**Background**

A firm that rents out laser welding cells to makers of sheet metal parts needs a laser welding robot arm with its welding head. Each cell goes from customer to customer and job to job. Operators change, programs are new, and crashes are common. The maker is a machine builder with its own machining and assembly shop.

**Goals**

- Carry 60 kg at the tool flange, head included, with its centre of mass 150 mm in front of the flange and up to 100 mm off its axis.
- Reach 2,033 mm from the first axis to the wrist centre, with no dead sector round the base.
- No main axis slower than 90°/s.
- Weld short stitches over a 150 mm square patch, with at most 0.1 s between stitches 100 mm apart.
- Keep at least 250 mm free between head and seam.
- Return to a seam within ±0.2 mm.
- Survive a full-speed overrun of any of the three main axes with the rated load, and lose only cheap parts.
- Clear a spatter-soiled head within two minutes, without realignment.
- Works cost below 70,000 euros, without laser source and control cabinet.

**Constraints**

- 100 robots a year.
- Mass at most 800 kg, for the hirers' forklifts.
- Supply: 400 V three-phase, 7.3 kW; air at 6 bar; cooling water.
- The laser gives 6 kW at 1,070 nm through a fibre that comes from overhead.
- The floor plinth has four M24 anchors on a 540 mm square.
- Tool face to ISO 9409-1-100-6-M8.
- Weld spatter and fume all round.
- Tooling budget 100,000 euros in all, with no hardened dies.
- The shop has one clean bench where optics can be aligned.

## Design

**The arm is too slow for the stitches**

The first question is who moves the laser spot. With a fixed head the arm makes every jump. At full stretch I estimate 900 kg m² about the upright axis, motor included. A peak torque of 8,600 N m then gives 9.6 rad/s², or 19 m/s² at the wrist. A 100 mm jump takes 2√(0.1/19) = 0.15 s, before any settling. That misses 0.1 s.

So two galvanometer mirrors move the beam while the arm travels smoothly. Behind a 500 mm flat-field lens, 100 mm is 0.2 rad of beam, or 5.7° of mirror. At 1,500°/s that takes 4 ms. Mirror swings of ±5.25° give a field of about 180 mm square. The long lens also buys distance: the lens reaches 70 mm up into the head and the outlet guard stands 116 mm below it, so at least 500 − 70 − 116 = 314 mm stays free. A 250 mm lens could not do that.

**Holding 60 kg at full stretch**

Six axes in series let the head take any angle. The shoulder stands 350 mm off the first axis, the link is 850 mm long, and the forearm runs 820 mm forward and 145 mm up: 350 + 850 + √(820² + 145²) = 2,033 mm.

Stretched level, the payload hangs up to 2.02 m from the shoulder: 60 × 9.81 × 2.02 = 1,190 N m. The arm's own weight and 35 kg allowed for equipment at the elbow add about 2,100 N m, an estimate until the parts are weighed. A2 therefore holds about 3,300 N m.

A gas balancer would relieve it, but adds a pivoted, sealed cylinder that a rental fleet must service. I leave it out and gear the motor down: 22 N m × 235 × 0.85 = 4,390 N m, just inside the reducer's 4,410. At 102°/s the motor turns 102/6 × 235 = 3,995 rpm, its full 4,000. A bigger motor at this ratio would overload the reducer.

The other axes, at rest with the rated load:

- A1 lifts nothing. Its 3,450 N m only accelerates.
- A3 needs 60 × 9.81 × 1.17 = 690 N m for the payload and an estimated 360 for forearm and wrist. It has 1,560.
- A4 and A5 need about 60 × 9.81 × 0.335 + 12 = 210 N m and have 260 and 250.
- A6 needs 60 × 9.81 × 0.1 = 59 N m and has 122.

At rest A4's crossed-roller bearing sees 60 × 9.81 × 0.675 = 400 N m of tilt from the payload and an estimated 95 from the wrist, against a rating of 1,160. The link hangs on 16 M12 screws: 16 × 70 kN × 0.15 × 0.116 m = 19.5 kN m of grip, against a peak of 10.9.

The castings beyond the shoulder are A356. The same walls in iron would weigh 2.6 times as much, and A2 would carry the difference. No motor lifts base or column, so they are ductile iron.

**Three shafts through one forearm**

Wrist motors at the wrist would need no long shafts, but three of them weigh 16 kg. Set behind the elbow instead, they spare A3 16 × 9.81 × 1.11 = 175 N m. The middle motor drives the inner shaft directly, and the outer two drive two tubes round it through toothed belts. The outer tube turns A4's reducer in the neck. Mitre gears and a belt under each wrist cover take the other two drives to A5 and A6.

Backlash is the price. A6 has two mitre pairs with up to 0.16 mm each on a 25 mm radius, through 67 to 1, and the spot lies about 650 mm off the axis: 0.32/25/67 × 650 = 0.12 mm, or ±0.06, before the reducer's own play. A shim behind each cross shaft's gear lets the fitter close the mesh.

**Crashes that should cost only a buffer**

Fixed blocks on A1 would leave a dead sector, because block and pin have width. Instead a cone under the column throws a trailing lever over, onto one of two buffers, so the column turns ±185°.

The buffers of A1 to A3 crush once and are replaced. They hold the force to 100 kN on A1 and A2 and 44 kN on A3. At the shoulder this force stands 33 mm off the root of a 60 mm pin: 100,000 × 33/21,200 = 156 MPa, which C45 steel bears.

**What 100 a year allows**

The tooling budget rules out die casting, and welded housings would need stress relief and much labour. Eight sand patterns cover base, column, link, arm, fork, swing housing, wrist cover and head hood. They need draft, generous radii and cores that can rest in openings; the link's single core rests in its two screw pockets. Brackets and guards are laser-cut and mostly bent, shafts are turned and ground, and the head's back plate, optics block and outlet box are milled from 6061.

The cost aim also decides what is shared. A1 and A2 use one motor and one reducer size, the wrist has three equal motors, A4 and A5 have equal reducers, and one cover pattern serves both sides. Reducers, motors, optics and the equipment enclosure are bought.

**Light, water, air and cables**

The main trunk, 57.5 mm thick, rolls as a loop in the 73 mm ring between the base's drum and pedestal. The motor cables of A3 to A6 run inside the link; tool power and air climb its outside. The wrist conduit slides through a tube on the arm, and a spring draws it back with 29 to 150 N over 290 mm. A rotary feed-through carries power, data and air across A6. Fibre and water come down with an overhead bundle, whose conduit is clamped to the head.

An air knife blows spatter away from a protective glass. The glass sits in a drawer held by one M5 screw, so a spare loaded drawer goes in and the lens is never touched.

**Putting it together**

Base, column, link and arm go together from the floor up. The wrist is built on a bench with its long shafts and slides into the arm from the front; belts and motors follow from behind. The head is aligned and closed on the clean bench, then held by six M6 screws on its hub. Gauges on all six axes let a fitter find zero after a hire.

**Against the brief**

- Payload: every axis has the torque to hold it at rest by these workings. A2's share and the head's own weight are to be confirmed by weighing, and the tilt rating of A6's bearing with its supplier.
- Reach: met, 2,033 mm. All-round work: the arm turns ±185°; how far round the overhead bundle follows is to be tested in the cell.
- Speed: 102°/s by the gearing on the slowest main axis. The cap on the drives' power slows A2 when it lifts the full load at full stretch, to 6,200 × 0.85/3,300 = 1.6 rad/s or about 91°/s, and to below 90°/s if A3 lifts fast with it. Even 90°/s in such a lift asks more than the 4.5 kW for which its motor is rated, so it can last only for short moves; to be tested. The shortfall in joint lifts stays open: it takes a balancer on A2 or a stronger supply, unless the buyer, not yet asked, allows it.
- Patch: met, about 180 mm square. Stitch jump: 4 ms of travel; settling to be tested.
- Free distance: at least 314 mm by the sizes; focus to be tested.
- Return within ±0.2 mm: to be tested.
- Overrun: estimated, with the drives cut off, at 2,250, 1,700 and 560 J for A1 to A3, against buffers of 2,450, 2,100 and 620 J; to be tested. A1's margin is thin: more weighed inertia calls for a larger buffer. A1's cone and lever, A3's pins and the pins' seats in the link are still to be worked out. A4's bearing is in doubt: 100 kN at 216 mm from A2 slows some 900 kg m² at 24 rad/s², and the load then tilts it with 60 × 24 × 2.0 × 0.675 = 1,940 N m, above its 1,160. By like estimates, overruns of A1 and A3 overload it too. Unless its supplier allows such shocks, it needs a larger bearing or all three axes softer buffers.
- Soiled head: one screw and a drawer; to be timed.
- Mass: 720 kg estimated against 800; to be weighed.
- Supply: 400 V met; 7.3 kW not yet shown, even with a cap in the control. Without it, A2 lifting at full speed would take 3,300 × 1.78/0.85 = 6.9 kW at its motor's shaft, so about 6.9/0.9 = 7.7 kW from the mains, and A3 lifting with it would add more. The control must therefore cap the drives' joint power at 6.2 kW at the shafts, which slows such lifts; the model has no cap yet. That draws 6.2/0.9 = 6.9 kW, and brakes, tool and logic add 24 × 10.8/0.9 = 290 W, about 7.2 kW in all. A2 alone at 90°/s needs about 6.8 of the 6.9 kW, which leaves less room than the guesses in it may take, so its draw is to be measured. Combined moves are to be tested.
- Air and water: connected; air flow to be tested. Laser: fibre plug and collimator are rated for 6 kW; heating of the other optics to be tested.
- Plinth and tool face: met, with four 26 mm holes for M24 on a 540 mm square, and six M8 on a 100 mm circle round a 63 mm bore.
- Spatter and fume: seals, shields and air knife are provided; to be tested.
- Works cost and tooling: not costed; both must be before release. Sand patterns, shared drives and bought units serve them; no hardened dies are needed.
- Clean bench: met, the head arrives closed.

Three weak spots stay open. The overhead bundle cannot follow the arm's full ranges, so the cell's control must keep it clear; if that leaves a dead sector, the bundle needs a longer slack loop. A wrong program could still tear the fibre with 6 kW in it, so the control needs safety-rated limits on the axes and on the head's space, not in the model yet, which no program can override and which stop arm and laser while the bundle still hangs free. Their values come from the bundle's test in the cell, and the laser stays locked until they are set. A4 and A6 have no hard stops, so these limits must cover them too. No axis has an encoder on its output, so gear play goes unseen; if the return test fails, encoders must be added.

design.py (build123d, millimetres) builds the pieces and their assembly, and ends with product, the parts list, where each made piece names the folder of its shop programs. Its other words: bodies: what moves as one, the first standing still; joins: how the copies of a body hold; joints: a tree, each at 0 in the pose drawn; stops: copies that meet at the end of a range; couples: gears, screws, belts and cables; followers: pushed along until they touch; springs: their two ends; order: each copy with the way it comes from, and how far; show: about six seconds of the product at work; stands: false if it is held, hung or bolted down; mounted: what a wall, door or bench holds; pushed: stays until it is moved on; yearly: how many are made in a year; spec: the ratings, loads, sizes and flows of such a product; drives: what moves each axis; tools: tool points with their payload; harnesses: wires and cables with their ends, holds and runs, cut to length; tolerances: datums, sizes and fits that matter, by piece. Part 1 of 7:

FILE: design.py
"""Six-axis welding robot, 60 kg at 2033 mm, with a laser scanner head."""

import math
from bisect import bisect
from collections import defaultdict
from functools import cache
from itertools import accumulate
from typing import NamedTuple

from build123d import *


# ---------------------------------------------------------------- axes
SHOULDER_X, SHOULDER_Z = 350, 815
LINK_LENGTH = 850
FOREARM_LENGTH, FOREARM_Z = 820, 145
FLANGE_X = 170
BASE_TURN = -54
POSE = {"A1": 14, "A2": -44, "A3": 103, "A4": 4, "A5": -54, "A6": -27}
RANGE = {"A1": (-185, 185), "A2": (-135, 35), "A3": (-120, 158), "A4": (-350, 350), "A5": (-119, 119), "A6": (-350, 350)}
SPEED = {"A1": 128, "A2": 102, "A3": 128, "A4": 260, "A5": 245, "A6": 322}
ZERO = {"A1": 0, "A2": -90, "A3": 90, "A4": 0, "A5": 0, "A6": 0}  # here each gauge's probe stands over a notch in the next link

# ---------------------------------------------------------------- fits and fasteners
PITCH = {3: 0.5, 4: 0.7, 5: 0.8, 6: 1, 8: 1.25, 10: 1.5, 12: 1.75, 16: 1.5}  # M16 is the fine thread of plugs and sockets
CLEAR = {3: 3.4, 4: 4.5, 5: 5.5, 6: 6.6, 8: 9, 10: 11, 12: 13.5}  # ISO 273 medium
COUNTERBORE = {3: 6.5, 4: 8, 5: 10, 6: 11, 8: 14, 10: 18, 12: 20}
CAP_HEAD = {3: (5.5, 2.5), 4: (7, 3), 5: (8.5, 4), 6: (10, 5), 8: (13, 6), 10: (16, 8), 12: (18, 10)}  # ISO 4762: head, key
PLAY = 0.06  # off a spigot that slips into an H7 bore
GRIP = 0.04  # on a bush that is pressed in
HOT_GRIP = 0.07  # on a steel bush in aluminium that runs warm
TIGHT = 0.01  # on a ground seat of a bearing, gear or pulley: m5
DIAMOND_PLAY, PIN_POSITION = 0.04, 0.04  # off the head of a diamond pin; the zone of each hole of a pinned pair
SLIP = 0.03  # off a ground seat that slides in, or is bonded with retaining compound
SET_SCREW = (4, 6)  # ISO 4026; it keeps a keyed hub from walking
LEAD = 0.5  # lead-in chamfer
DRAFT, CAST_BLEND = 1.5, 6
BEND_K = 0.38


# ---------------------------------------------------------------- bought drive units
class Reducer(NamedTuple):
    """z = 0 is the seat of the case's flange; the body hangs below it, the output face looks up."""
    ratio: int
    flange_d: float
    flange_t: float
    pcd: float
    screws: int
    screw: int
    body_d: float
    depth: float
    out_z: float
    out_d: float
    out_pcd: float
    out_screws: int
    out_screw: int
    centre_d: float  # the output's pilot on a main reducer, the input's bore on a wrist reducer


class Motor(NamedTuple):
    """z = 0 is the flange face; the body stands on it, and the hollow shaft opens downward."""
    square: float
    corner: float
    length: float
    flange_t: float
    spigot_d: float
    pcd: float
    screw: int
    bore: float
    socket_d: float


class Key(NamedTuple):
    width: float
    height: float
    length: float
    sunk: float


MAIN_GEAR = Reducer(185, 370, 24, 346, 32, 10, 320, 75, 50, 280, 232, 16, 12, 100)
SHOULDER_RATIO, SHOULDER_LOBES = 235, 51  # A2 carries the arm with no balancer: its reducer has the main one's sizes, and a finer pin ring and discs
ELBOW_GEAR = Reducer(161, 296, 20, 274, 32, 8, 248, 60, 40, 214, 170, 18, 10, 80)
WRIST_GEAR = Reducer(87, 148, 12, 136, 12, 6, 122, 28, 22, 105, 80, 12, 6, 35)
FLANGE_GEAR = Reducer(67, 123, 12, 112, 12, 5, 100, 28, 22, 90, 78, 12, 6, 20)
MAIN_MOTOR = Motor(190, 48, 262, 16, 180, 215, 12, 30, 26)
ELBOW_MOTOR = Motor(155, 38, 215, 14, 130, 165, 10, 30, 26)
WRIST_MOTOR = Motor(110, 18, 150, 10, 95, 130, 8, 12, 20)
MOTOR_SPIGOT, MOTOR_BORE_DEPTH, SHAFT_IN_MOTOR = 3.5, 38, 36
PINION_D = 28
MAIN_KEY, SMALL_KEY, LOW_KEY = Key(8, 7, 25, 4), Key(4, 4, 16, 2.5), Key(5, 3, 14, 1.9)  # DIN 6885-1; the low one, which spares the tubes' walls, DIN 6885-3
BEARINGS = {"6002": (15, 32, 9), "6004": (20, 42, 12), "6007": (35, 62, 14), "6812": (60, 78, 10), "6901": (12, 24, 6)}
NEEDLES = {"HK 2210": (22, 28, 10), "HK 1210": (12, 16, 10)}
TUBE_SEALS = {"A5": (22, 28, 4), "A6": (12, 16, 3)}  # beside the needle bearings, between the long shafts
INPUT_SEAL, STUB_SEAL, A4_SEAL, TRUNNION_SEAL, NECK_SEAL = (30, 47, 7), (35, 52, 7), (38, 52, 7), (60, 80, 8), (150, 170, 10)  # DIN 3760
OUTPUT_SEALS = {WRIST_GEAR: (WRIST_GEAR.out_d, 120, 7), FLANGE_GEAR: (FLANGE_GEAR.out_d, 100, 7)}  # in the cases' lips at A5 and A6; at A4 the neck seal does this work
END_CAP_T, FLANGE_CAP_D = 7, 40
SEAL_RAMP = (1, 3)  # radial and axial size of the cone over which a lip climbs onto its track
OUTPUT_PILOT, PILOT_L = 62, 3  # centring recess in a wrist reducer's output, and how far a spigot enters it
SUMP_BOSS = (40, 10)  # round the drain of the A1 reducer
MITRE_MODULE, MITRE_TEETH, MITRE_FACE, MITRE_BACKLASH = 2, 25, 11, 0.16  # the backlash is a pair's, and each gear gives half
MITRE_FRONT, MITRE_BACK, MITRE_HUB = 18, 42, 38  # from the apex; hub diameter
MESH_SHIM = (12, 18, 0.5)  # DIN 988, behind each cross shaft's gear; its thickness is picked at assembly to set the backlash
BELT_PITCH, BELT_WIDTH, BELT_BACK, BELT_LAND = 5, 15, 1.17, 0.57  # HTD 5M
BELT_TOOTH = [(0.58, 1.94), (1.07, 1.6), (1.44, 0.97), (1.58, 0)]
PULLEY_WIDTH, ARM_PULLEY_TEETH, WRIST_PULLEY_TEETH = 20, 40, 24
PULLEYS = {"Motor pulley": (ARM_PULLEY_TEETH, 12), "A4 pulley": (ARM_PULLEY_TEETH, 35), "A5 pulley": (ARM_PULLEY_TEETH, 22),
           "Wrist pulley": (WRIST_PULLEY_TEETH, 15), "Cross pulley": (WRIST_PULLEY_TEETH, 15)}  # teeth, bore
BELTS = {"Arm belt": 450, "A5 belt": 600, "A6 belt": 450}
ROLLER_D, ROLLER_X, ROLLER_TRAVEL = 28, -86, 21  # a wrist belt goes on with 2 of slack, and its roller takes up 4
SLIDE_T, SLIDE_SCREWS, SLIDE_SCREW_Y = 5, 38, -4
MOTOR_SHIFT = 2  # each way, in the slots of a wrist motor's flange

# ---------------------------------------------------------------- base
FOOT_MID, FOOT_CORNER, FOOT_ROUND, FOOT_T, FOOT_EDGE_T = 330, 318, 55, 26, 19
ANCHOR_SQUARE, ANCHOR_D = 540, 26
DRUM_R, BAND_R, BAND_Z, DRUM_TOP, DRUM_WALL = 260, 272, 368, 526, 10
FLOOR_T, PEDESTAL_R, PEDESTAL_WALL, COLLAR_R, COLLAR_T = 14, 177, 11, 189, 38
A1_SEAT_Z = 480
BOX_PAD_X, BOX_Z = -272, 258
BOX_W, BOX_H, BOX_DEPTH, BOX_SHEET, BOX_LIP = 280, 180, 140, 2.5, 22
WINDOW_W, WINDOW_H, WINDOW_Y = 110, 110, -55
ENTRY_FRAME, ENTRY_SCREWS, ENTRY_SEAL, ENTRY_AT, BUNDLE_D = (128, 126, 5), (112, 110), (72, 60, 16), (-5, 14), 39  # the split, sealed cable entry that shuts the window
BOARD_T, BOARD_HOLE, STANDOFF_H = 1.6, 3.2, 8
RDC_W, RDC_H, RDC_Y = 100, 130, 68
HATCH_ANGLE, HATCH_Z, HATCH_W, HATCH_H, HATCH_LAP, HATCH_SPAN = 245, 125, 150, 130, 12, 44  # a hand reaches the cable loop and its floor clamp here
DRAIN_Z = 110
TOGGLE_X, TOGGLE_Z, TOGGLE_PAD = -278, 376, (400, 118, 32)  # A1's trailing stop: its pivot; width, height and wall of its pad
TOGGLE_L, TOGGLE_HUB_R, TOGGLE_TIP_R, TOGGLE_BUFFER_AT, TOGGLE_PLAY = 142, 24, 12, 92, 0.2
TOGGLE_CORNER = 5  # the square tip stays on the cone through the buffer's whole stroke
PIVOT_D, PIVOT_L, PIVOT_SUNK = 20, 85, 16
STOP_COVER_T, SHELF_W, SHELF_Z = 6, 60, 479

# ---------------------------------------------------------------- rotating column
COLUMN_Z = A1_SEAT_Z + MAIN_GEAR.out_z
PLATE_R, PLATE_MID_Z, PLATE_T, PLATE_EDGE_T = 350, 547, 28, 15
TUB_R, TUB_TOP_R, TUB_WALL, TUB_REAR_Z, TUB_FRONT_Z = 176, 158, 12, 680, 860
A1_MOTOR_Z, MOTOR_BOSS_R = 575, 131
BARREL_R, BARREL_END_R, BARREL_Y, BARREL_WALL = 215, 208, 88, 13
A2_SEAT_Y, A2_MOTOR_Y = -75, 35
NECK_OUTLINE = [(110, 548), (338, 548), (478, 650), (350, 815), (110, 815)]
NECK_HALF, NECK_WALL = 62, 13
LOOP_R, SLOT_W, SLOT_L = 217, 64, 170  # the A1 cable loop and its slot
RAIL_R, RAIL_Z, RAIL_W, RAIL_H, RAIL_GAP = 384, 513, 20, 62, 0.3  # middle of the section; gap in degrees
RAIL_JOINT, RAIL_HOLDERS, HOLDER_W, HOLDER_Z = -38, 6, 44, (500, 554)
RAIL_LIP, RAIL_GROOVE, A1_ZONE = 4, 11, 58  # two dogs trip the switch where A1 leaves the cell's zone
STOP_CONE_R, STOP_CONE_H, STOP_CONE_SUNK, STOP_CONE_L, STOP_CONE_ANGLE = 302, 49, 56, 24, 30  # under the plate; it throws the trailing stop over
ARC_R, ARC_Y, ARC_W, ARC_H, ARC_FROM, ARC_SPAN, ARC_POSTS = 194, -200, 14, 32, 182, 122, (14, 61, 108)
ARC_GROOVE, TRIP_DOG, TRIP_WEB, TRIP_ANGLE = 10, (54, 5.6), 2.4, 84  # the dog passes 1.4 from the switch near the forward end of A2

# ---------------------------------------------------------------- link arm
LINK_Y = A2_SEAT_Y - MAIN_GEAR.out_z
LINK_OUT_Y, LINK_PARTING_Y, LINK_IN_Y = -322, -234, -166
LINK_HALF, LINK_FLAT_HALF = 108, 58  # half the beam's height at the parting and on its two flat faces
LINK_ROOM_ROWS = [(60, -290, -184, 80, 3.4), (170, -303, -184, 112, 3.4), (290, -304, -184, 93, 3.2), (450, -304, -184, 88, 3.2),
                  (620, -304, -186, 89, 3.2), (700, -303, -186, 88, 3.2), (790, -296, -186, 66, 3.2)]  # x, y from, y to, half height, fullness
LOW_HUB_R, LOW_POCKET_R, LOW_FLOOR_Y = 167, 136, -153
TOP_HUB_R, TOP_POCKET_R, TOP_FLOOR_Y, TOP_WELL_R, TOP_WELL_Y = 139, 116, -221, 70, -149
TOP_RING_R, TOP_GROOVE_Y = 99, -164
LOW_BEVEL, TOP_BEVEL = [(-170, -240), (170, -334)], [(690, -328), (995, -262)]  # the slanted outer faces of the hubs
HUB_ROUND, POCKET_ROUND = 9, 6
SADDLES, SADDLE_Y, SADDLE_Z = (170, 580), -326, 4
HUB_NECK = 8  # by which a hub's neck stands out round its reducer's output
HEAVY_WASHER, PLAIN_WASHER = (13, 30, 6), (10.5, 20, 2)  # DIN 7349 and ISO 7089, hardened: 125 and 230 MPa on the casting at full preload
A2_STOP_R, A2_PIN_ANGLE, A3_STOP_R, STOP_CLEAR = 216, -14, 174, 2
A2_PIN_D, A2_PIN_H, A2_PIN_SUNK, A2_BOSS_D, A2_BOSS_BACK, A2_RIB = 60, 58, 80, 96, 14, (120, 80)  # the boss runs on inside the link, and a rib ties it to the hub
STOP_PIN_D, STOP_PIN_H, STOP_PIN_SUNK, STOP_BOSS_D, STOP_BOSS_BACK = 40, 42, 48, 64, 5
STOP_BLOCK, ELBOW_BLOCK, ELBOW_BLOCK_LEAN, STOP_DOWEL, ELBOW_DOWEL = (56, 70, 62), (40, 76, 38), 25, (16, 40), (12, 32)
BUFFERS = {"Base buffer": (60, 70, 8, 10), "Main buffer": (60, 60, 8, 10), "Elbow buffer": (40, 40, 8, 10), "Wrist buffer": (20, 15, 6, 8)}  # diameter, height, stud and its length
CRASH_RATINGS = {"Base buffer": (2450, 33, 100), "Main buffer": (2100, 28, 100), "Elbow buffer": (620, 19, 44)}  # J, stroke, kN; all are of one elastomer

# ---------------------------------------------------------------- arm
A3_SEAT_Y, A3_MOTOR_Y = LINK_Y + ELBOW_GEAR.out_z, 88
ARM_REAR_X, ARM_FRONT_X = -197, 400
ARM_ROWS = [(ARM_REAR_X, -42, 332, 66, 6), (-135, -42, 330, 70, 6), (-60, -48, 300, 75, 5), (40, -38, 264, 77, 4), (150, 10, 248, 79, 3),
            (235, 47, 243, 92, 2.3), (320, 46, 244, 99, 2), (ARM_FRONT_X, 42, 248, 103, 2)]  # x, z from, z to, half width, fullness
ARM_ROOM_ROWS = [(ARM_REAR_X - 40, -26, 316, 50, 6), (-135, -26, 314, 52, 6), (-60, -34, 286, 63, 5), (40, -24, 252, 66, 4), (150, 24, 237, 68, 3),
                 (235, 68, 232, 80, 2.3), (320, 68, 230, 85, 2), (370, 68, 222, 77, 2), (ARM_FRONT_X + 50, 68, 222, 77, 2)]
ELBOW_R, ELBOW_MOTOR_R = 154, 104
BULKHEAD_X, BULKHEAD_T, TUNNEL_D = -143, 21, 48
MOTOR_PLATE, MOTOR_PITCH = (132, 374, 18), 125
MOTOR_X = ARM_REAR_X - MOTOR_PLATE[2]
A4_BELT_X, A5_BELT_X = -159, -184
BELT_PLUG, A5_WINDOW_AT = (-166, 112, 40), (-168, 207)  # x, z, bore; the A5 belt's window lies on the far side
CARRIER_Z, CARRIER_HALF, CARRIER_T, CARRIER_X = 334, 92, 5, (-262, 95)
CARRIER_POSTS, CARRIER_POST, ELBOW_BOSS_D = (-105, 60), (17, 42), 40
CARRIER_SKIRT = [(-262, 0), (-262, 116), (-222, 116), (-205, 98), (-115, 98), (-20, 140), (148, 140), (148, 76), (246, 76), (246, 48), (95, 48), (95, 0)]  # x, drop
CARRIER_NOTCH = (-34, 52, 20)  # the thin conduit passes here between box and guide tube: x, width, and depth in the top
CARRIER_WINDOW = [(-112, 76), (-15, 120), (128, 120), (128, 76)]
CASE_SIZE, CASE_AT, CASE_WALL, LID_H = (270, 200, 78), (-95, 12), 5, 30
GUIDE_D, GUIDE_WALL, GUIDE_X, GUIDE_Z = 56, 1, (-415, 70), 303
COLLAR_L, COLLAR_STROKE = 30, 290
SPRING_SEAT_D, TRUMPET_L, TRUMPET_MOUTH = 46, 36, 66
SPRING_D, SPRING_WIRE, SPRING_COILS, SPRING_FREE = 50, 3, 19, 455  # it draws the wrist conduit back with 29 to 150 N
SPRING_FITTED, SPRING_ROOM = 385, 2  # the coils swell as they close, and need this room in the stop sleeve

# ---------------------------------------------------------------- wrist
WRIST_D, WRIST_SPLIT_X, WRIST_FRONT_X, WRIST_SPIGOT_D, WRIST_PCD, RING_BORE = 210, 452, 513, 160, 188, 156
WRIST_SCREW_ANGLES = [side + a for side in (0, 180) for a in (58, 74, 90, 106, 122)]
NECK_X, NECK_FRONT_X, NECK_D, SLEEVE_L = -340, -304, 146, 20
FORK_ROWS = [(NECK_FRONT_X, -86, 86, 86, 2), (-270, -86, 86, 83, 2.1), (-225, -87, 87, 73, 2.6), (-170, -88, 88, 68, 3.2), (-110, -88, 88, 66, 3.6), (-70, -88, 88, 62, 3.6)]
CHEEK_Y, CHEEK_FRONT_R, CHEEK_REAR_R = 94, 72, 58
A5_SEAT_Y, SWING_SIDE_Y = 58, -68
GAP_Y = (SWING_SIDE_Y - 4, A5_SEAT_Y + WRIST_GEAR.out_z)
CROTCH_X, CROTCH_R = -118, 42
NOSE_SEAT = 15  # depth of the A6 shaft's nose bearing behind the crotch
A5_APEX_X, A6_APEX_X = -239, -164  # where the long shafts meet their cross shafts
GEAR_ROOM = (-276, -136, 112, 88)  # x from, x to, width, height
CARTRIDGE_D, CARTRIDGE_FLANGE, CARTRIDGE_PCD = 60, (84, 6), 72
PILOT_FLANGE, GEAR_WAY_D = (92, 5), 56
PINION_STEP_X = WRIST_GEAR.body_d / 2 + 3  # up to here the pinion bush is turned down, to pass 2.5 behind the A5 reducer
WRIST_BELT_Y, A5_BUFFER_AT = 110, 110
COVER_H, COVER_RIM, COVER_TOP, COVER_ROUND, COVER_GRIP = 34, 14, 5, 25, 22
COVER_DIMPLE = (-52, 46, 1.5)  # x, diameter, depth
COVER_PORT = 38  # under the cap in the dimple: the way to the belt and to the A5 gauge
SWING_R, SWING_NOSE_R = 74.5, 63
TOOL_FLANGE_D, TOOL_FLANGE_T, TOOL_PCD, TOOL_BORE = 125, 20, 100, 63  # ISO 9409-1-100-6-M8
A6_SEAT_X = FLANGE_X - TOOL_FLANGE_T - FLANGE_GEAR.out_z
A4_TUBE, A5_TUBE, A6_SHAFT_D = (40, 26), (24, 14), 12  # outside and bore

# ---------------------------------------------------------------- scanner head, from the flange face
ADAPTER_D, DISC_T, BACK_X, BACK_T = 120, 30, 80, 15
HEAD_AT = Vector(32, -40, -14)  # the head's own origin, from which its sizes count; A6 passes through the middle of its width
FEED_D, FEED_T, FEED_TRACK_D, FEED_STATOR, FEED_GAP = 146, 38, 116, (33, 55), 0.05  # the rotary feed-through between disc and hub
FEED_INLET_ANGLES, FEED_OUTLET_ANGLES = (160, 175, 262), (178, 154, 225)  # power, data, air
DISC_GROOVES, DISC_GROOVE, DISC_RIM_HOLES = (7, 18), (2, 1), 18  # two grooves in the rim, their width and depth, and a row of holes between them
HUB_FLANGE_D, HUB_FLANGE_T, HEAD_PCD = 154, 11, 140  # the closed head comes off here
HOOD_X, HOOD_FRONT_X, HOOD_WALL = BACK_X + BACK_T, 266, 6
HOOD_SIDE_Y, HOOD_TOP_Z, HOOD_BOTTOM_Z = -110, 312, -140
HOOD_BOSS = (7, 5, 36)  # radii and length of the bosses behind its rim
HOOD_OUTLINE = [(HOOD_SIDE_Y, 8), (-27, HOOD_BOTTOM_Z), (152, HOOD_BOTTOM_Z), (189, -58), (189, HOOD_TOP_Z), (28, HOOD_TOP_Z), (HOOD_SIDE_Y, 247)]  # y, z
CHIN_Z, CHIN_ANGLE, BROW = -55, 15, 34
PANEL_T, PANEL_EDGE = 1.5, 12
FRONT_PANEL = [(-62, 22), (178, 22), (178, 298), (32, 298), (-62, 254)]
SIDE_PANEL = [(100, 16), (255, 16), (255, 205), (225, 238), (100, 238)]  # x, z
HOOD_WINDOWS = {"front": [(58, 106, 188, 116), (105, 227, 94, 86)], "chin": [(62, -14, 170, 18)], "side": [(178, 132, 104, 140)]}  # under the panels: middle and size
HOSE_RING, HOSE_RING_GAP, HOSE_RING_EARS, HOSE_RING_EAR_H = (11, 10), 18, (-79, 92), 20  # width and wall; its far screw passes over the A6 gauge holder
HOSE_ARM_ANGLE, HOSE_BRIDGE = 135, (30, 12, 76)  # width, thickness and inner radius of the bridge over the tool flange
HOSE_ARM_D, HOSE_ARM_WALL, HOSE_ARM_L, HOSE_ARM_FOOT, HOSE_ARM_WAY = 25, 2.5, 236, (92, 204), (0, -0.66, 0.75)  # its foot: radius and distance from A5
HOSE_CLAMP_AT, HOSE_CLAMP_WAY, HOSE_BLOCK = (224, -134, 216), (0.32, -0.5, 1), (60, 58, 34)  # in the swing housing
MIRROR_PITCH, MIRROR_Z, BEAM_X, BEAM_Y = 50, -22, 158, 54
FIBRE_X, FIBRE_Y = BEAM_X + MIRROR_PITCH, BEAM_Y + MIRROR_PITCH
BLOCK_X, BLOCK_STEP_X, BLOCK_Y, BLOCK_Z = 244, 198, (16, 142), (-66, 18)
OPTIC_BORE, OPTIC_EARS, LENS_D, WAY_OUT_D, WAY_OUT_MOUTH = 44, 58, 100, 54, (64, 20)
WATER_Y, WATER_Z, WATER_REACH, WATER_D, DUMP_D, DUMP_L = (92, 116), -55, 66, 6, 38, 8
GALLERY_PITCH = 1  # DIN 906 M8 x 1
SERVO_W, SERVO_H, SERVO_AT = 70, 90, [(-48, 130), (36, 190), (120, 190)]
OUTLET_FLANGE, OUTLET_BOX, OUTLET_CORNER, OUTLET_EAR = (150, 146, 16), (132, 112, 42), 9, 30
SCAN, LENS_F = 5.25, 500  # degrees of each mirror: a field of 180 x 180
FLANGE_APERTURE, APERTURE, BOX_APERTURE, SHIELD_APERTURE = 100, (88, 70), (94, 78), (106, 92)  # they widen with the beam at the field's corners
DRAWER_L, DRAWER_W, DRAWER_T, GLASS, GLASS_T = 116, 84, 12, (94, 76), 3
GASKET_T, GLASS_SEAT = 1.5, 4.2  # the gasket under the glass is squeezed by a fifth
DRAWER_PLAY, DRAWER_LID_T, DRAWER_SCREWS, DRAWER_GRIP = 0.1, 3, (102, 60), (36, 48, 22)  # the glass lies under the lid and touches nothing as it slides; width, reach and hole of the grip
KNIFE_T, SHIELD_T, SHIELD_GAP = 16, 2, 16
KNIFE_WAY, NOZZLES, NOZZLE_PITCH, NOZZLE_D = 98, 13, 7, 0.6  # the jets merge into one sheet; their 280 l/min lose under 1 bar in the hoses

# ---------------------------------------------------------------- conduits: bore and outside
TRUNK, SUPPLY_HOSE, MOTOR_HOSE, WRIST_HOSE, REAR_HOSE, TAIL_HOSE = (43, 57.5), (38, 50.5), (29, 39), (26, 35), (23, 31), (29, 39)
TAIL_L, STRAPS, STRAP_W, STRAP_T = 803, (90, 340, 730), 25, 3  # along the overhead bundle
ROUND_SOCKET, AIR_INLET, KNIFE_FITTING, GAUGE = (16, 10, 19, 14, 14), (16, 10, 19, 15, 16, 6), (10, 8, 14, 13, 18, 6), (8, 8, 13, 11, 12)  # thread, its length, hexagon, nose, height, bore
POWER_SOCKET, WATER_FITTING, BREATHER, DRAIN_VALVE = (16, 10, 22, 17, 14), (8, 7, 12, 11, 18, 4), (16, 10, 19, 18, 20), (16, 10, 19, 17, 24)
PROBE_D, PROBE_GAP, SHORT_PROBE, LONG_PROBE, NOTCH_D, DIPSTICK = 4, 1, 25, 34, 6, 70  # a probe is drawn sprung back; the dial gauge pushes it into its notch
TALL_GAUGE = (*GAUGE[:4], 31)
SWITCH, MONITOR, PLUG_SCREWS, VALVE_SCREWS = (31, 50, 30), (52, 36, 58), 62, 56
BOX_SOCKET, BOX_SOCKET_SCREWS, BOX_PLUG_H = (60, 43, 28), (70, 32), 46  # size 6 B bulkhead housing and hood
BEAD_D, BEADS = 58, (15, 45)  # the double collar from which the motor conduit rises into the link
FIBRE_D, FIBRE_EYE, FIBRE_EYE_TURN = 9, 48, -55  # the lowest strap holds the fibre this far from the bundle's middle, in bends of 200 or more
CLAMP_WALL, CLAMP_W, BALL_D = 5, 30, 58


# ================================================================ modelling helpers
X, Y, Z = Vector(1, 0, 0), Vector(0, 1, 0), Vector(0, 0, 1)
UP, DOWN = (Align.CENTER, Align.CENTER, Align.MIN), (Align.CENTER, Align.CENTER, Align.MAX)
SLOPE = math.tan(math.radians(DRAFT))


def facing(origin, normal, x=None):
    """A place whose z looks along normal."""
    normal = Vector(normal).normalized()
    x = Vector(x) if x is not None else Y if abs(normal.X) > 0.9 else X
    return Plane(origin, x - normal * x.dot(normal), normal).location


def polar(r, angle):
    return r * math.cos(math.radians(angle)), r * math.sin(math.radians(angle))


def spots(face, points):
    return [face * Pos(*p) for p in points]


def ring(face, pcd, count, start=None):
    start = 180 / count if start is None else start
    return spots(face, [polar(pcd / 2, start + 360 * k / count) for k in range(count)])


def corners(face, w, h):
    return spots(face, [(-w / 2, -h / 2), (w / 2, -h / 2), (w / 2, h / 2), (-w / 2, h / 2)])


def pair(face, pitch):
    return spots(face, [(-pitch / 2, 0), (pitch / 2, 0)])


class Holes(NamedTuple):
    """Equal holes. Each place lies at a mouth and looks out of the metal; spot is a counterbore (diameter, height) above the mouth."""
    at: list
    d: float
    depth: float
    kind: str = "plain"  # or "tapped", "fit" for H7, or "notch" for a 90 degree cone
    through: bool = False
    spot: tuple = ()
    pitch: float = 0


def tapped(at, m, depth, through=False, spot=(), pitch=0):
    return Holes(at, m, depth, "tapped", through, spot, pitch or PITCH[m])


def passing(at, m, grip, sunk=0):
    return Holes(at, CLEAR[m], grip, "plain", True, (COUNTERBORE[m], sunk) if sunk else ())


def seat(at, d, depth, through=False, spot=()):
    return Holes([at], d, depth, "fit", through, spot)


def notch(*at):
    return Holes(list(at), NOTCH_D, NOTCH_D / 2, "notch")


def drill(*sets):
    """Cuts sets of holes in the part that is being built. A blind thread is drilled three pitches deeper, and a fit has a lead-in."""
    cutters = []
    for h in sets:
        r, end = h.d / 2, -h.depth - h.through
        line = [(h.spot[0] / 2, h.spot[1] + 1), (h.spot[0] / 2, 0)] if h.spot else []
        line += {"fit": [(r + LEAD, 0), (r, -LEAD), (r, end)], "notch": [(r + 1, 1), (0.1, 0.1 - r)]}.get(h.kind, [(r, 0), (r, end)])
        if h.kind == "tapped" and not h.through:
            line += [(r - h.pitch / 2, end), (r - h.pitch / 2, end - 3 * h.pitch)]
        if not h.spot and h.kind != "notch":
            line.insert(0, (line[0][0], 0.5))
        cutter = spun([(0, line[0][1]), *line, (0, line[-1][1])])
        cutters += [at * cutter for at in h.at]
    add(cutters, mode=Mode.SUBTRACT)


def outline(points, radius=0):
    """A flat face through corners (x, y) or (x, y, radius of that corner)."""
    face = Face(Wire.make_polygon([p[:2] for p in points]))
    for p in points:
        if r := p[2] if len(p) > 2 else radius:
            face = face.fillet_2d(r, [face.vertices().sort_by_distance((*p[:2], 0))[0]])
    return face if face.normal_at().Z > 0 else -face


def oblong(w, h, radius=0, x=0, y=0):
    return outline([(x - w / 2, y - h / 2), (x + w / 2, y - h / 2), (x + w / 2, y + h / 2), (x - w / 2, y + h / 2)], radius)


def spun(points, at=Location()):
    """A section of (radius, z) or (radius, z, corner radius), revolved about the z of a place."""
    return at * Solid.revolve(Plane.XZ * outline(points), 360, Axis.Z).clean()


def rod(d, start, end, at=Location(), bore=0):
    return spun([(bore / 2, start), (d / 2, start), (d / 2, end), (bore / 2, end)], at)


def prism(face, start, end, at=Location()):
    return at * Solid.extrude(Pos(0, 0, start) * face, Z * (end - start))


def stack(at, *layers):
    """A ruled loft through (z, face) layers."""
    return at * Solid.make_loft([(Pos(0, 0, z) * face).outer_wire() for z, face in layers], ruled=True)


def pad(at, w, h, depth, radius=8, lean=4):
    """A cast pad that widens from its face down into the casting."""
    grow = depth * math.tan(math.radians(lean))
    return stack(at, (0, oblong(w, h, radius)), (-depth, oblong(w + 2 * grow, h + 2 * grow, radius + grow)))


def edges_at(builder, *points):
    """The edges whose middles lie nearest to the points."""
    return [min(builder.edges(), key=lambda edge: (edge @ 0.5 - Vector(p)).length) for p in points]


class Turned(NamedTuple):
    """Steps (diameter, z where it ends) from start upward, outside and in the bore. ramps: {z: (radial, axial)}, cones in place of lead-ins outside; cones: the same in the bore."""
    start: float
    outside: list
    bore: list = []
    ramps: dict = {}
    cones: dict = {}

    def line(self, inside=False):
        """The (radius, z) line of the outside or the bore, with a lead-in on each edge that stands out."""
        steps, way, z, points = self.bore if inside else self.outside, -1 if inside else 1, self.start, []
        for k, (d, end) in enumerate(steps):
            before, after = (not 0 <= n < len(steps) or way * (d - steps[n][0]) > 2.5 * LEAD for n in (k - 1, k + 1))
            (r0, z0), (r1, z1) = ((self.cones if inside else self.ramps).get(edge, (LEAD, LEAD)) for edge in (z, end))
            points += [(d / 2 - way * r0, z), (d / 2, z + z0)] if before else [(d / 2, z)]
            points += [(d / 2, end - z1), (d / 2 - way * r1, end)] if after else [(d / 2, end)]
            z = end
        return points

    def section(self):
        return Plane.XZ * outline(self.line() + (self.line(True)[::-1] or [(0, self.outside[-1][1]), (0, self.start)]))


class Keyseat(NamedTuple):
    at: Location
    key: Key


def shaft_key(d):
    return {12: SMALL_KEY, 30: MAIN_KEY}.get(d, LOW_KEY)


def keyseat(d, z):
    """Its floor lies on the +x side of a shaft along z."""
    return Keyseat(facing((d / 2 - shaft_key(d).sunk, 0, z), X, Z), shaft_key(d))


def key_outline(key):
    with BuildSketch() as slot:
        SlotOverall(key.length, key.width)
    return slot.face()


def cut_keyseats(seats):
    add([prism(key_outline(key), 0, key.height, at) for at, key in seats], mode=Mode.SUBTRACT)


def cut_keyway(bore, start, end):
    key = shaft_key(bore)
    reach = bore / 2 + key.height - key.sunk + 0.2
    add(prism(oblong(reach, key.width, x=reach / 2), start, end), mode=Mode.SUBTRACT)


def section(x, y0, y1, half, n):
    """A link's outline across x: n is 2 for an ellipse and 6 for nearly a rectangle; both halves lean in from the parting."""
    y, wide, edges = (y0 + y1) / 2, (y1 - y0) / 2, []
    lean = SLOPE * half * min(n - 2, 1)
    for high in (half, -half):
        turns = [k * math.pi / 400 for k in range(401)]
        rise = [abs(math.sin(t)) ** (2 / n) if 0 < k < 400 else 0 for k, t in enumerate(turns)]
        fine = [Vector(x, y + (wide - lean * r) * math.copysign(abs(math.cos(t)) ** (2 / n), math.cos(t)), high * r) for t, r in zip(turns, rise)]
        run = [0, *accumulate((b - a).length for a, b in zip(fine, fine[1:]))]
        marks = [(bisect(run, s := run[-1] * k / 16) - 1, s) for k in range(1, 16)]
        points = [fine[0], *(fine[i] + (fine[i + 1] - fine[i]) * ((s - run[i]) / (run[i + 1] - run[i])) for i, s in marks), fine[-1]]
        ways = [Vector(0, -lean, way * high).normalized() * (run[-1] / 16) for way in (1, -1)]
        edges.append(Edge.make_spline(points, ways, parameters=list(range(17)), scale=False))
    return Wire(edges)


def flowing(rows, at=Plane.XY, count=18):
    """A smooth solid along x through rows, lofted at even steps on curves that never overshoot them."""
    rates = [[(v - u) / (b[0] - a[0]) for u, v in zip(a, b)] for a, b in zip(rows, rows[1:])]
    slopes = [rates[0], *([2 * p * q / (p + q) if p * q > 0 else 0 for p, q in zip(a, b)] for a, b in zip(rates, rates[1:])), rates[-1]]
    wires = []
    for i in range(count):
        x = rows[0][0] + (rows[-1][0] - rows[0][0]) * i / (count - 1)
        k = min(bisect([r[0] for r in rows], x), len(rows) - 1) - 1
        h = rows[k + 1][0] - rows[k][0]
        t = (x - rows[k][0]) / h
        wires.append(at * section(*((1 + 2 * t) * (1 - t) ** 2 * a + t * (1 - t) ** 2 * h * p + t * t * (3 - 2 * t) * b + t * t * (t - 1) * h * q
                                    for a, b, p, q in zip(rows[k], rows[k + 1], slopes[k], slopes[k + 1]))))
    return Solid.make_loft(wires)


class Bend(NamedTuple):
    """A right-angle bend with an inside radius of one thickness. The flange lies right of start to end, and way 1 folds it up."""
    start: tuple
    end: tuple
    way: int = 1


def allowance(t):
    return math.pi / 2 * t * (1 + BEND_K)


def bend_line(outside, t):
    """Where the bend line lies in the blank, for a flange whose outer face stands at outside."""
    return outside - 2 * t + allowance(t) / 2


def folded(blank, t, bends):
    """A flat blank, extruded and folded along its bends, the outermost first."""
    sheet, half = prism(blank, 0, t), allowance(t) / 2
    for bend in bends:
        along = Vector(bend.end) - Vector(bend.start)
        at, span = facing(bend.start, Z, along), along.length
        hinge = Axis((0, half, 2 * t if bend.way > 0 else -t), -X * bend.way)
        beyond, zone = (prism(oblong(span + more, depth, 0, span / 2, y), -200, 200, at) for more, depth, y in ((800, 500, -250 - half), (0.6, 2 * half, 0)))
        flange = (Pos(0, 2 * half) * at.inverse() * (sheet & beyond).solid()).rotate(hinge, 90)
        knee = Solid.revolve(Plane.XZ.offset(-half) * oblong(span, t, 0, span / 2, t / 2), 90, hinge)
        sheet = (sheet - beyond - zone + [at * knee, at * flange]).solid()
    return sheet


BASE = Rot(0, 0, BASE_TURN)
COLUMN = BASE * Rot(0, 0, POSE["A1"])
LINK = COLUMN * Pos(SHOULDER_X, 0, SHOULDER_Z) * Rot(0, POSE["A2"], 0)
ARM = LINK * Pos(LINK_LENGTH, 0, 0) * Rot(0, POSE["A3"], 0)
FORK = ARM * Pos(FOREARM_LENGTH, 0, FOREARM_Z) * Rot(POSE["A4"], 0, 0)
SWING = FORK * Rot(0, POSE["A5"], 0)
TOOL = SWING * Pos(FLANGE_X, 0, 0) * Rot(POSE["A6"], 0, 0)
HEAD = TOOL * Pos(HEAD_AT)
FOREARM = facing((0, 0, FOREARM_Z), X)  # in the arm: z runs along A4


def lift(place, z):
    return place * Pos(0, 0, z)


def on_barrel(centre, radius, angle, along):
    return centre * Rot(0, 0, angle) * facing((radius, 0, along), X)


def case_ring(gear, at):
    return ring(at, gear.pcd, gear.screws)


def output_ring(gear, at):
    return ring(at, gear.out_pcd, gear.out_screws)


def motor_ring(motor, at):
    return ring(at, motor.pcd, 4)


def pitch_radius(teeth):
    return teeth * BELT_PITCH / (2 * math.pi)


def stop_reach(buffer, pin):
    """From a buffer's seat to the middle of its pin at the end of the range."""
    return BUFFERS[buffer][1] + STOP_CLEAR + pin / 2


def block_screws(*places):
    return [p for at in places for p in spots(at, [(-13, -17), (13, 17)])]


def block_dowels(*places):
    return [p for at in places for p in spots(at, [(13, -17), (-13, 17)])]


def elbow_block_screws(at):
    return spots(at, [(0, -16), (0, 16)])


def elbow_block_dowels(at):
    return pair(at, 20)


def dowel_seats(places, dowel=STOP_DOWEL):
    return Holes(places, dowel[0], dowel[1] / 2 + 1, "fit")


def earth_thread(at):
    """In a spot face that is left bare."""
    return tapped([at], 5, 10, spot=(20, 4))


def roller_height(belt, centres):
    """How far from the line of a wrist belt's pulleys its roller stands, once it has taken up the slack."""
    slack = BELTS[belt] - WRIST_PULLEY_TEETH * BELT_PITCH - 2 * centres
    return ROLLER_BACK - math.sqrt(2 * slack / (1 / -ROLLER_X + 1 / (centres + ROLLER_X)))


FLIP, SIDEWAYS = Rot(180, 0, 0), facing((0, 0, 0), Y)
ROLLER_BACK = pitch_radius(WRIST_PULLEY_TEETH) + BELT_BACK + ROLLER_D / 2
GAUGE_HOLDERS = {"A2": (MAIN_GEAR, 15, 42), "A3": (ELBOW_GEAR, 2, 38)}  # the reducer, the gap between its screws on which the holder stands, its height
NOTCH_BACK = 7  # from a hub's face


def gauge_angle(joint):
    gear, place, _ = GAUGE_HOLDERS[joint]
    return 360 * place / gear.screws


# ================================================================ base
A1_SEAT = Pos(0, 0, A1_SEAT_Z)
BOX_SEAT = facing((BOX_PAD_X, 0, BOX_Z), -X, Y)
BOX_SCREWS, RDC_SCREWS, EARTH_AT = (244, 150), (RDC_W - 10, RDC_H - 10), (-60, -72)
LOOP_START = 250  # degrees round the base at which the A1 loop is clamped
FLOOR_CLAMP = Rot(0, 0, LOOP_START) * Pos(LOOP_R - 3, 0, FLOOR_T)
A1_NOTCH = Pos(*polar(BAND_R - DRUM_WALL / 2, 55), DRUM_TOP)
DRAIN_SEAT = facing((1 - DRUM_R, 0, DRAIN_Z), -X)
HATCH = Pos(0, 0, HATCH_Z) * Rot(0, 0, HATCH_ANGLE)
HATCH_SCREWS = [on_barrel(Location(), DRUM_R, side * (HATCH_SPAN / 2 - 2.5), z) for side in (1, -1) for z in (-55, 55)]
TOGGLE_SEAT = facing((TOGGLE_X, 0, TOGGLE_Z), -X, -Y)
TOGGLE_FACE = TOGGLE_SEAT * Pos(0, TOGGLE_PAD[1] / 2 - TOGGLE_HUB_R - 2)
TOGGLE_TAPER = math.degrees(math.asin((TOGGLE_HUB_R - TOGGLE_TIP_R) / TOGGLE_L))
TOGGLE_SWING = STOP_CONE_ANGLE - TOGGLE_TAPER  # to each side; on its buffer, the lever's flank lies along the cone
A1_BLOCKS = [TOGGLE_SEAT * Rot(0, 0, side * (TOGGLE_TAPER - TOGGLE_SWING)) * Pos(side * (TOGGLE_HUB_R + BUFFERS["Base buffer"][1] + STOP_BLOCK[1] / 2), TOGGLE_BUFFER_AT) * Rot(0, 0, 90 * side)
             for side in (1, -1)]
BASE_HOLES = {
    "reducer seat": seat(A1_SEAT, MAIN_GEAR.body_d, COLLAR_T + 8, True),
    "reducer threads": tapped(case_ring(MAIN_GEAR, A1_SEAT), 10, 24),
    "anchor holes": Holes(corners(facing((0, 0, 0), -Z), ANCHOR_SQUARE, ANCHOR_SQUARE), ANCHOR_D, FOOT_T, through=True),
    "locating pins": Holes([facing((0, y, 0), -Z) for y in (-298, 298)], 20, 16, "fit"),
    "box threads": tapped(corners(BOX_SEAT, *BOX_SCREWS), 6, 12),
    "board threads": tapped(corners(BOX_SEAT * Pos(RDC_Y, 0), *RDC_SCREWS), 3, 6),
    "entry threads": tapped(corners(BOX_SEAT * Pos(WINDOW_Y, 0), *ENTRY_SCREWS), 5, 10),
    "earth thread": tapped([BOX_SEAT * Pos(*EARTH_AT)], 5, 10),
    "clamp thread": tapped([lift(FLOOR_CLAMP, -FLOOR_T) * Rot(180, 0, 0)], 8, FLOOR_T, True),
    "zero notch": notch(A1_NOTCH),
    "stop threads": tapped(block_screws(*A1_BLOCKS), 12, TOGGLE_PAD[2], True),
    "stop dowels": dowel_seats(block_dowels(*A1_BLOCKS)),
    "pivot seat": seat(TOGGLE_SEAT, PIVOT_D, DRUM_WALL - DRUM_R - TOGGLE_X, True),
    "drain thread": tapped([DRAIN_SEAT], 16, DRUM_WALL, True, (24, 2)),
    "drain way": Holes([facing((-PEDESTAL_R, 0, DRAIN_Z), -X)], 12, PEDESTAL_WALL, through=True),
    "hatch threads": tapped([HATCH * at for at in HATCH_SCREWS], 5, DRUM_WALL, True),
}


def base_window():
    return oblong(WINDOW_W, WINDOW_H, 25, WINDOW_Y)


def base_hatch():
    return prism(oblong(HATCH_W, HATCH_H, 25), -30, 1, on_barrel(HATCH, DRUM_R, 0, 0))


def foot_outline():
    return outline([p for k in range(4) for p in ((*polar(FOOT_MID, 90 * k), 0), (*polar(FOOT_CORNER * math.sqrt(2), 90 * k + 45), FOOT_ROUND))])


@cache
def base_body():
    with BuildPart() as body:
        extrude(foot_outline(), FOOT_T)
        with BuildSketch(Plane.XZ):  # the foot thins away from the parting
            Polygon((-FOOT_MID, 0), (FOOT_MID, 0), (FOOT_MID, FOOT_EDGE_T), (0, FOOT_T), (-FOOT_MID, FOOT_EDGE_T), align=None)
        extrude(amount=FOOT_MID, both=True, mode=Mode.INTERSECT)
        add(spun([(0, 1), (DRUM_R + 24, 1), (DRUM_R + 24, 14), (DRUM_R, 30, 22), (DRUM_R, BAND_Z - 10, 8), (BAND_R, BAND_Z, 6), (BAND_R, DRUM_TOP), (0, DRUM_TOP)]))
        add(pad(BOX_SEAT * Pos(0, -10), BOX_W - 12, BOX_H + 12, 64, 12))
        add(pad(TOGGLE_FACE, *TOGGLE_PAD[:2], 124, 16, 2))
    return body.part

@cache
def base_rooms():
    """The ring in which the cable loop rolls, and the inside of the pedestal."""
    drum, band, bore, under = DRUM_R - DRUM_WALL, BAND_R - DRUM_WALL, PEDESTAL_R - PEDESTAL_WALL, A1_SEAT_Z - COLLAR_T
    loop = spun([(PEDESTAL_R, FLOOR_T, 8), (drum, FLOOR_T, 8), (drum, BAND_Z - 4, 8), (band, BAND_Z + 8, 8), (band, DRUM_TOP + 60), (COLLAR_R, DRUM_TOP + 60),
                 (COLLAR_R, under, 8), (PEDESTAL_R, under - 24, 8)])
    loop += pad(lift(BOX_SEAT, -18), BOX_W - 44, BOX_H - 36, 40, 12) - rod(2 * drum - 8, 0, DRUM_TOP)
    loop += pad(lift(TOGGLE_FACE, -TOGGLE_PAD[2]), TOGGLE_PAD[0] - 28, TOGGLE_PAD[1] - 28, 90, 10, 2) - rod(2 * drum - 8, 0, DRUM_TOP)
    collar = MAIN_GEAR.body_d / 2 - 4
    return loop, spun([(0, -60), (bore, -60), (bore, under - 12, 8), (collar, under, 4), (collar, DRUM_TOP + 60), (0, DRUM_TOP + 60)])


def make_base_frame():
    with BuildPart() as base:
        add(base_body())
        add(base_rooms(), mode=Mode.SUBTRACT)
        with Locations(A1_SEAT):
            Cylinder(COLLAR_R + 5, DRUM_TOP, align=UP, mode=Mode.SUBTRACT)
        extrude(BOX_SEAT * base_window(), -24, mode=Mode.SUBTRACT)
        add(base_hatch(), mode=Mode.SUBTRACT)
        drill(*BASE_HOLES.values())
    return base.part


# ================================================================ rotating column
A1_MOTOR = Pos(0, 0, A1_MOTOR_Z) * Rot(0, 0, 90)
A2_SEAT = facing((SHOULDER_X, A2_SEAT_Y, SHOULDER_Z), -Y)
A2_MOTOR = facing((SHOULDER_X, A2_MOTOR_Y, SHOULDER_Z), Y, -X)
COLUMN_FOOT = facing((0, 0, COLUMN_Z), -Z)
A2_PIN_AHEAD = STOP_BLOCK[1] / 2 + stop_reach("Main buffer", A2_PIN_D)
A2_BLOCKS = [A2_SEAT * Rot(0, 0, A2_PIN_ANGLE - end + way * math.degrees(math.atan2(A2_PIN_AHEAD, A2_STOP_R))) * Pos(A2_STOP_R, 0) * Rot(0, 0, 90 + 90 * way)
             for end, way in zip(RANGE["A2"], (1, -1))]
STOP_CONE_SEAT = facing((STOP_CONE_R, 0, PLATE_MID_Z - PLATE_T / 2), -Z)
HOLDER_PLACES = [Rot(0, 0, RAIL_JOINT + 360 * k / RAIL_HOLDERS) for k in range(RAIL_HOLDERS)]  # under each holder the rim is milled true to the A1 pilot
PLATE_SEAT_Z = PLATE_MID_Z + PLATE_EDGE_T / 2  # floor of the spot faces on the plate
BRACKET_SEAT, GUARD_SEAT = Pos(206, -199, PLATE_SEAT_Z), Pos(-300, -53, PLATE_SEAT_Z) * Rot(0, 0, -90)
BRACKET_W, BRACKET_FOOT, BRACKET_T, BRACKET_SCREWS = 130, 64, 4, 90


def on_plate(x, y, heading):
    """The seat of a clamp on the column's plate, whose conduit runs along heading."""
    return Pos(x, y, PLATE_SEAT_Z) * Rot(0, 0, heading - 90)


LOOP_CLAMP = Rot(0, 0, 215) * facing((LOOP_R + 8, 0, PLATE_MID_Z - PLATE_EDGE_T / 2), -Z)
MOTOR_HOSE_CLAMPS = [on_plate(*polar(262, 225), -52), on_plate(-30, -275, -12)]
SUPPLY_CLAMPS = [on_plate(*polar(250, 128), 45), on_plate(40, 275, 0)]
SUPPLY_NOSE_CLAMP = on_barrel(A2_SEAT, BARREL_R - 3, -60, -49) * Rot(0, 0, 14)
COLUMN_PLUGS = ring(lift(A2_MOTOR, -20), MAIN_GEAR.body_d - 20, 2)  # filler and drain, through the floor of the reducer's cup
A1_FILLER = Pos(0, MAIN_GEAR.out_pcd / 2, A1_MOTOR_Z)  # beside the motor, over the oil way in the reducer's output
# Three swivel load rings M16 on a spreader lift the column alone, or the whole robot folded to A2 -135 and A3 158; they come off for work
HOIST_M, HOIST_PITCH = 16, 2
PLATE_HOISTS, BARREL_HOIST = [Pos(*polar(305, angle), PLATE_SEAT_Z) for angle in (150, -150)], on_barrel(A2_SEAT, BARREL_END_R + 1, 90, -22)
COLUMN_EARTH = Pos(*polar(305, 165), PLATE_SEAT_Z + 3) * Rot(0, 0, 60)
COLUMN_GAUGE = lift(A1_NOTCH, SHORT_PROBE + PROBE_GAP)
COLUMN_HOLES = {
    "A1 pilot": seat(COLUMN_FOOT, MAIN_GEAR.centre_d, 6),
    "A1 seal seat": seat(lift(COLUMN_FOOT, -6), INPUT_SEAL[1], INPUT_SEAL[2]),
    "A1 shaft way": Holes([lift(COLUMN_FOOT, -13)], 40, A1_MOTOR_Z - COLUMN_Z - 13, through=True),
    "A1 screws": passing(output_ring(MAIN_GEAR, Pos(0, 0, A1_MOTOR_Z - 13)), 12, A1_MOTOR_Z - 13 - COLUMN_Z, 13),
    "A1 motor seat": seat(A1_MOTOR, MAIN_MOTOR.spigot_d, 5),
    "A1 motor threads": tapped(motor_ring(MAIN_MOTOR, A1_MOTOR), 12, 23),
    "A2 reducer seat": seat(A2_SEAT, MAIN_GEAR.body_d, MAIN_GEAR.depth + 2),
    "A2 seal seat": seat(lift(A2_SEAT, -MAIN_GEAR.depth - 2), INPUT_SEAL[1], INPUT_SEAL[2]),
    "A2 reducer threads": tapped(case_ring(MAIN_GEAR, A2_SEAT), 10, 26.5),
    "stop threads": tapped(block_screws(*A2_BLOCKS), 12, 24),
    "stop dowels": dowel_seats(block_dowels(*A2_BLOCKS)),
    "stop cone seat": seat(STOP_CONE_SEAT, STOP_PIN_D, STOP_CONE_SUNK),
    "A2 motor seat": seat(A2_MOTOR, MAIN_MOTOR.spigot_d, 5),
    "A2 shaft way": Holes([lift(A2_MOTOR, -5)], 40, 24, through=True),
    "A2 motor threads": tapped(motor_ring(MAIN_MOTOR, A2_MOTOR), 12, 22),
    "holder threads": tapped([at * facing((PLATE_R, 0, PLATE_MID_Z), X) for at in HOLDER_PLACES], 6, 15),
    "clamp threads": tapped([*MOTOR_HOSE_CLAMPS, *SUPPLY_CLAMPS], 8, 19, True, (44, 6)),
    "loop clamp thread": tapped([LOOP_CLAMP], 8, 19, True, (44, 6)),
    "nose clamp thread": tapped([SUPPLY_NOSE_CLAMP], 8, 17, True, (34, 10)),
    "bracket threads": tapped([p for at in (BRACKET_SEAT, GUARD_SEAT) for p in pair(at * Pos(0, 12), BRACKET_SCREWS)], 8, 21, True),
    "oil ports": tapped(COLUMN_PLUGS, 16, 13, True, (24, 4)),
    "filler thread": tapped([A1_FILLER], 16, 13),
    "filler way": Holes([lift(A1_FILLER, COLUMN_Z - A1_MOTOR_Z) * FLIP], 10, A1_MOTOR_Z - COLUMN_Z - 12),
    "gauge thread": tapped([COLUMN_GAUGE], 8, 16, True, (18, 7)),
    "plate hoist threads": tapped(PLATE_HOISTS, HOIST_M, 19, True, (44, 6), HOIST_PITCH),
    "barrel hoist thread": tapped([BARREL_HOIST], HOIST_M, 28, False, (40, 7), HOIST_PITCH),
    "earth thread": earth_thread(COLUMN_EARTH),
}


def tub_cone(wall=0, top=TUB_FRONT_Z):
    lean = (TUB_R - TUB_TOP_R) / (TUB_FRONT_Z - PLATE_MID_Z)
    floor = PLATE_MID_Z + (PLATE_T / 2 + 1 if wall else 0)
    return spun([(0, floor), (TUB_R - wall, floor, 6 if wall else 0), (TUB_R - wall - lean * (top - PLATE_MID_Z), top), (0, top)])


def tub_slant():
    """All that lies above the tub's rim, which rises toward the shoulder."""
    return prism(outline([(-TUB_R, TUB_REAR_Z), (TUB_R - 20, TUB_FRONT_Z), (TUB_R - 20, TUB_FRONT_Z + 90), (-TUB_R, TUB_FRONT_Z + 90)]), -TUB_R, TUB_R, Plane.XZ.location)


def stop_pad(at):
    return pad(at, *STOP_BLOCK[:2], -A2_SEAT_Y, 6, 2)


def shoulder_barrel(hollow=True):
    """About A2, with z toward the link: the reducer's cup on one side and the motor's dish on the other."""
    rim, motor, dish, cup = A2_SEAT_Y - BARREL_Y, A2_SEAT_Y - A2_MOTOR_Y, BARREL_END_R - BARREL_WALL, MAIN_GEAR.body_d / 2 + 13
    line = [(0, 0), (BARREL_END_R, 0), (BARREL_R - 1, -26, 70), (BARREL_R + 1, A2_SEAT_Y), (BARREL_R - 1, rim + 38, 200), (BARREL_END_R, rim, 6)]
    if hollow:
        line += [(dish + 2, rim, 4), (dish, -40, 8), (cup, -40, 8), (cup - 1, motor + 18, 8), (MOTOR_BOSS_R + 3, motor + 18, 8), (MOTOR_BOSS_R, motor)]
    return spun(line + [(0, line[-1][1])], A2_SEAT)


def plate_wedge():
    """The plate thins away from the parting."""
    reach = PLATE_R + 6
    with BuildPart() as wedge:
        with BuildSketch(Plane.YZ * Pos(0, PLATE_MID_Z)):
            edge = PLATE_T - (PLATE_T - PLATE_EDGE_T) * reach / PLATE_R
            Polygon(*[(y * way, t / 2 * way) for way in (1, -1) for y, t in ((reach, edge), (0, PLATE_T), (-reach, edge))], align=None)
        extrude(amount=reach, both=True)
    return wedge.part


@cache
def column_body():
    """Plate, tub, neck and barrel, with the tub still full."""
    with BuildPart() as body:
        add(plate_wedge())
        Cylinder(PLATE_R, SHOULDER_Z, align=UP, mode=Mode.INTERSECT)
        add(spun([(0, COLUMN_Z), (MAIN_GEAR.out_d / 2, COLUMN_Z), (MAIN_GEAR.out_d / 2 + 12, PLATE_MID_Z), (0, PLATE_MID_Z)]))
        add(tub_cone())
        add(spun([(0, PLATE_MID_Z), (TUB_R + 20, PLATE_MID_Z), (TUB_R - 6, PLATE_MID_Z + 26), (0, PLATE_MID_Z + 26)]))
        side = outline([(x - 4 * (x > TUB_R), z) for x, z in NECK_OUTLINE])
        add(stack(Plane.XZ.location, (-NECK_HALF, side), (0, outline(NECK_OUTLINE)), (NECK_HALF, side)) - rod(2 * BARREL_END_R - 8, -200, 10, A2_SEAT))
        add(rod(2 * BARREL_END_R - 10, A2_SEAT_Y - TUB_R, 0, A2_SEAT), mode=Mode.SUBTRACT)  # the tub gives way to the dish
        add(spun([(0, 0), (BARREL_END_R + 12, 0), (BARREL_END_R + 18, 110), (0, 110)], A2_SEAT), mode=Mode.SUBTRACT)  # and to the reducer's flange
        add(shoulder_barrel())
        add([stop_pad(at) - rod(2 * BARREL_END_R - 12, -200, 10, A2_SEAT) for at in A2_BLOCKS])
        fillet(edges_at(body, (-TUB_R, 0, PLATE_MID_Z + 21)), 2 * CAST_BLEND)
    return body.part
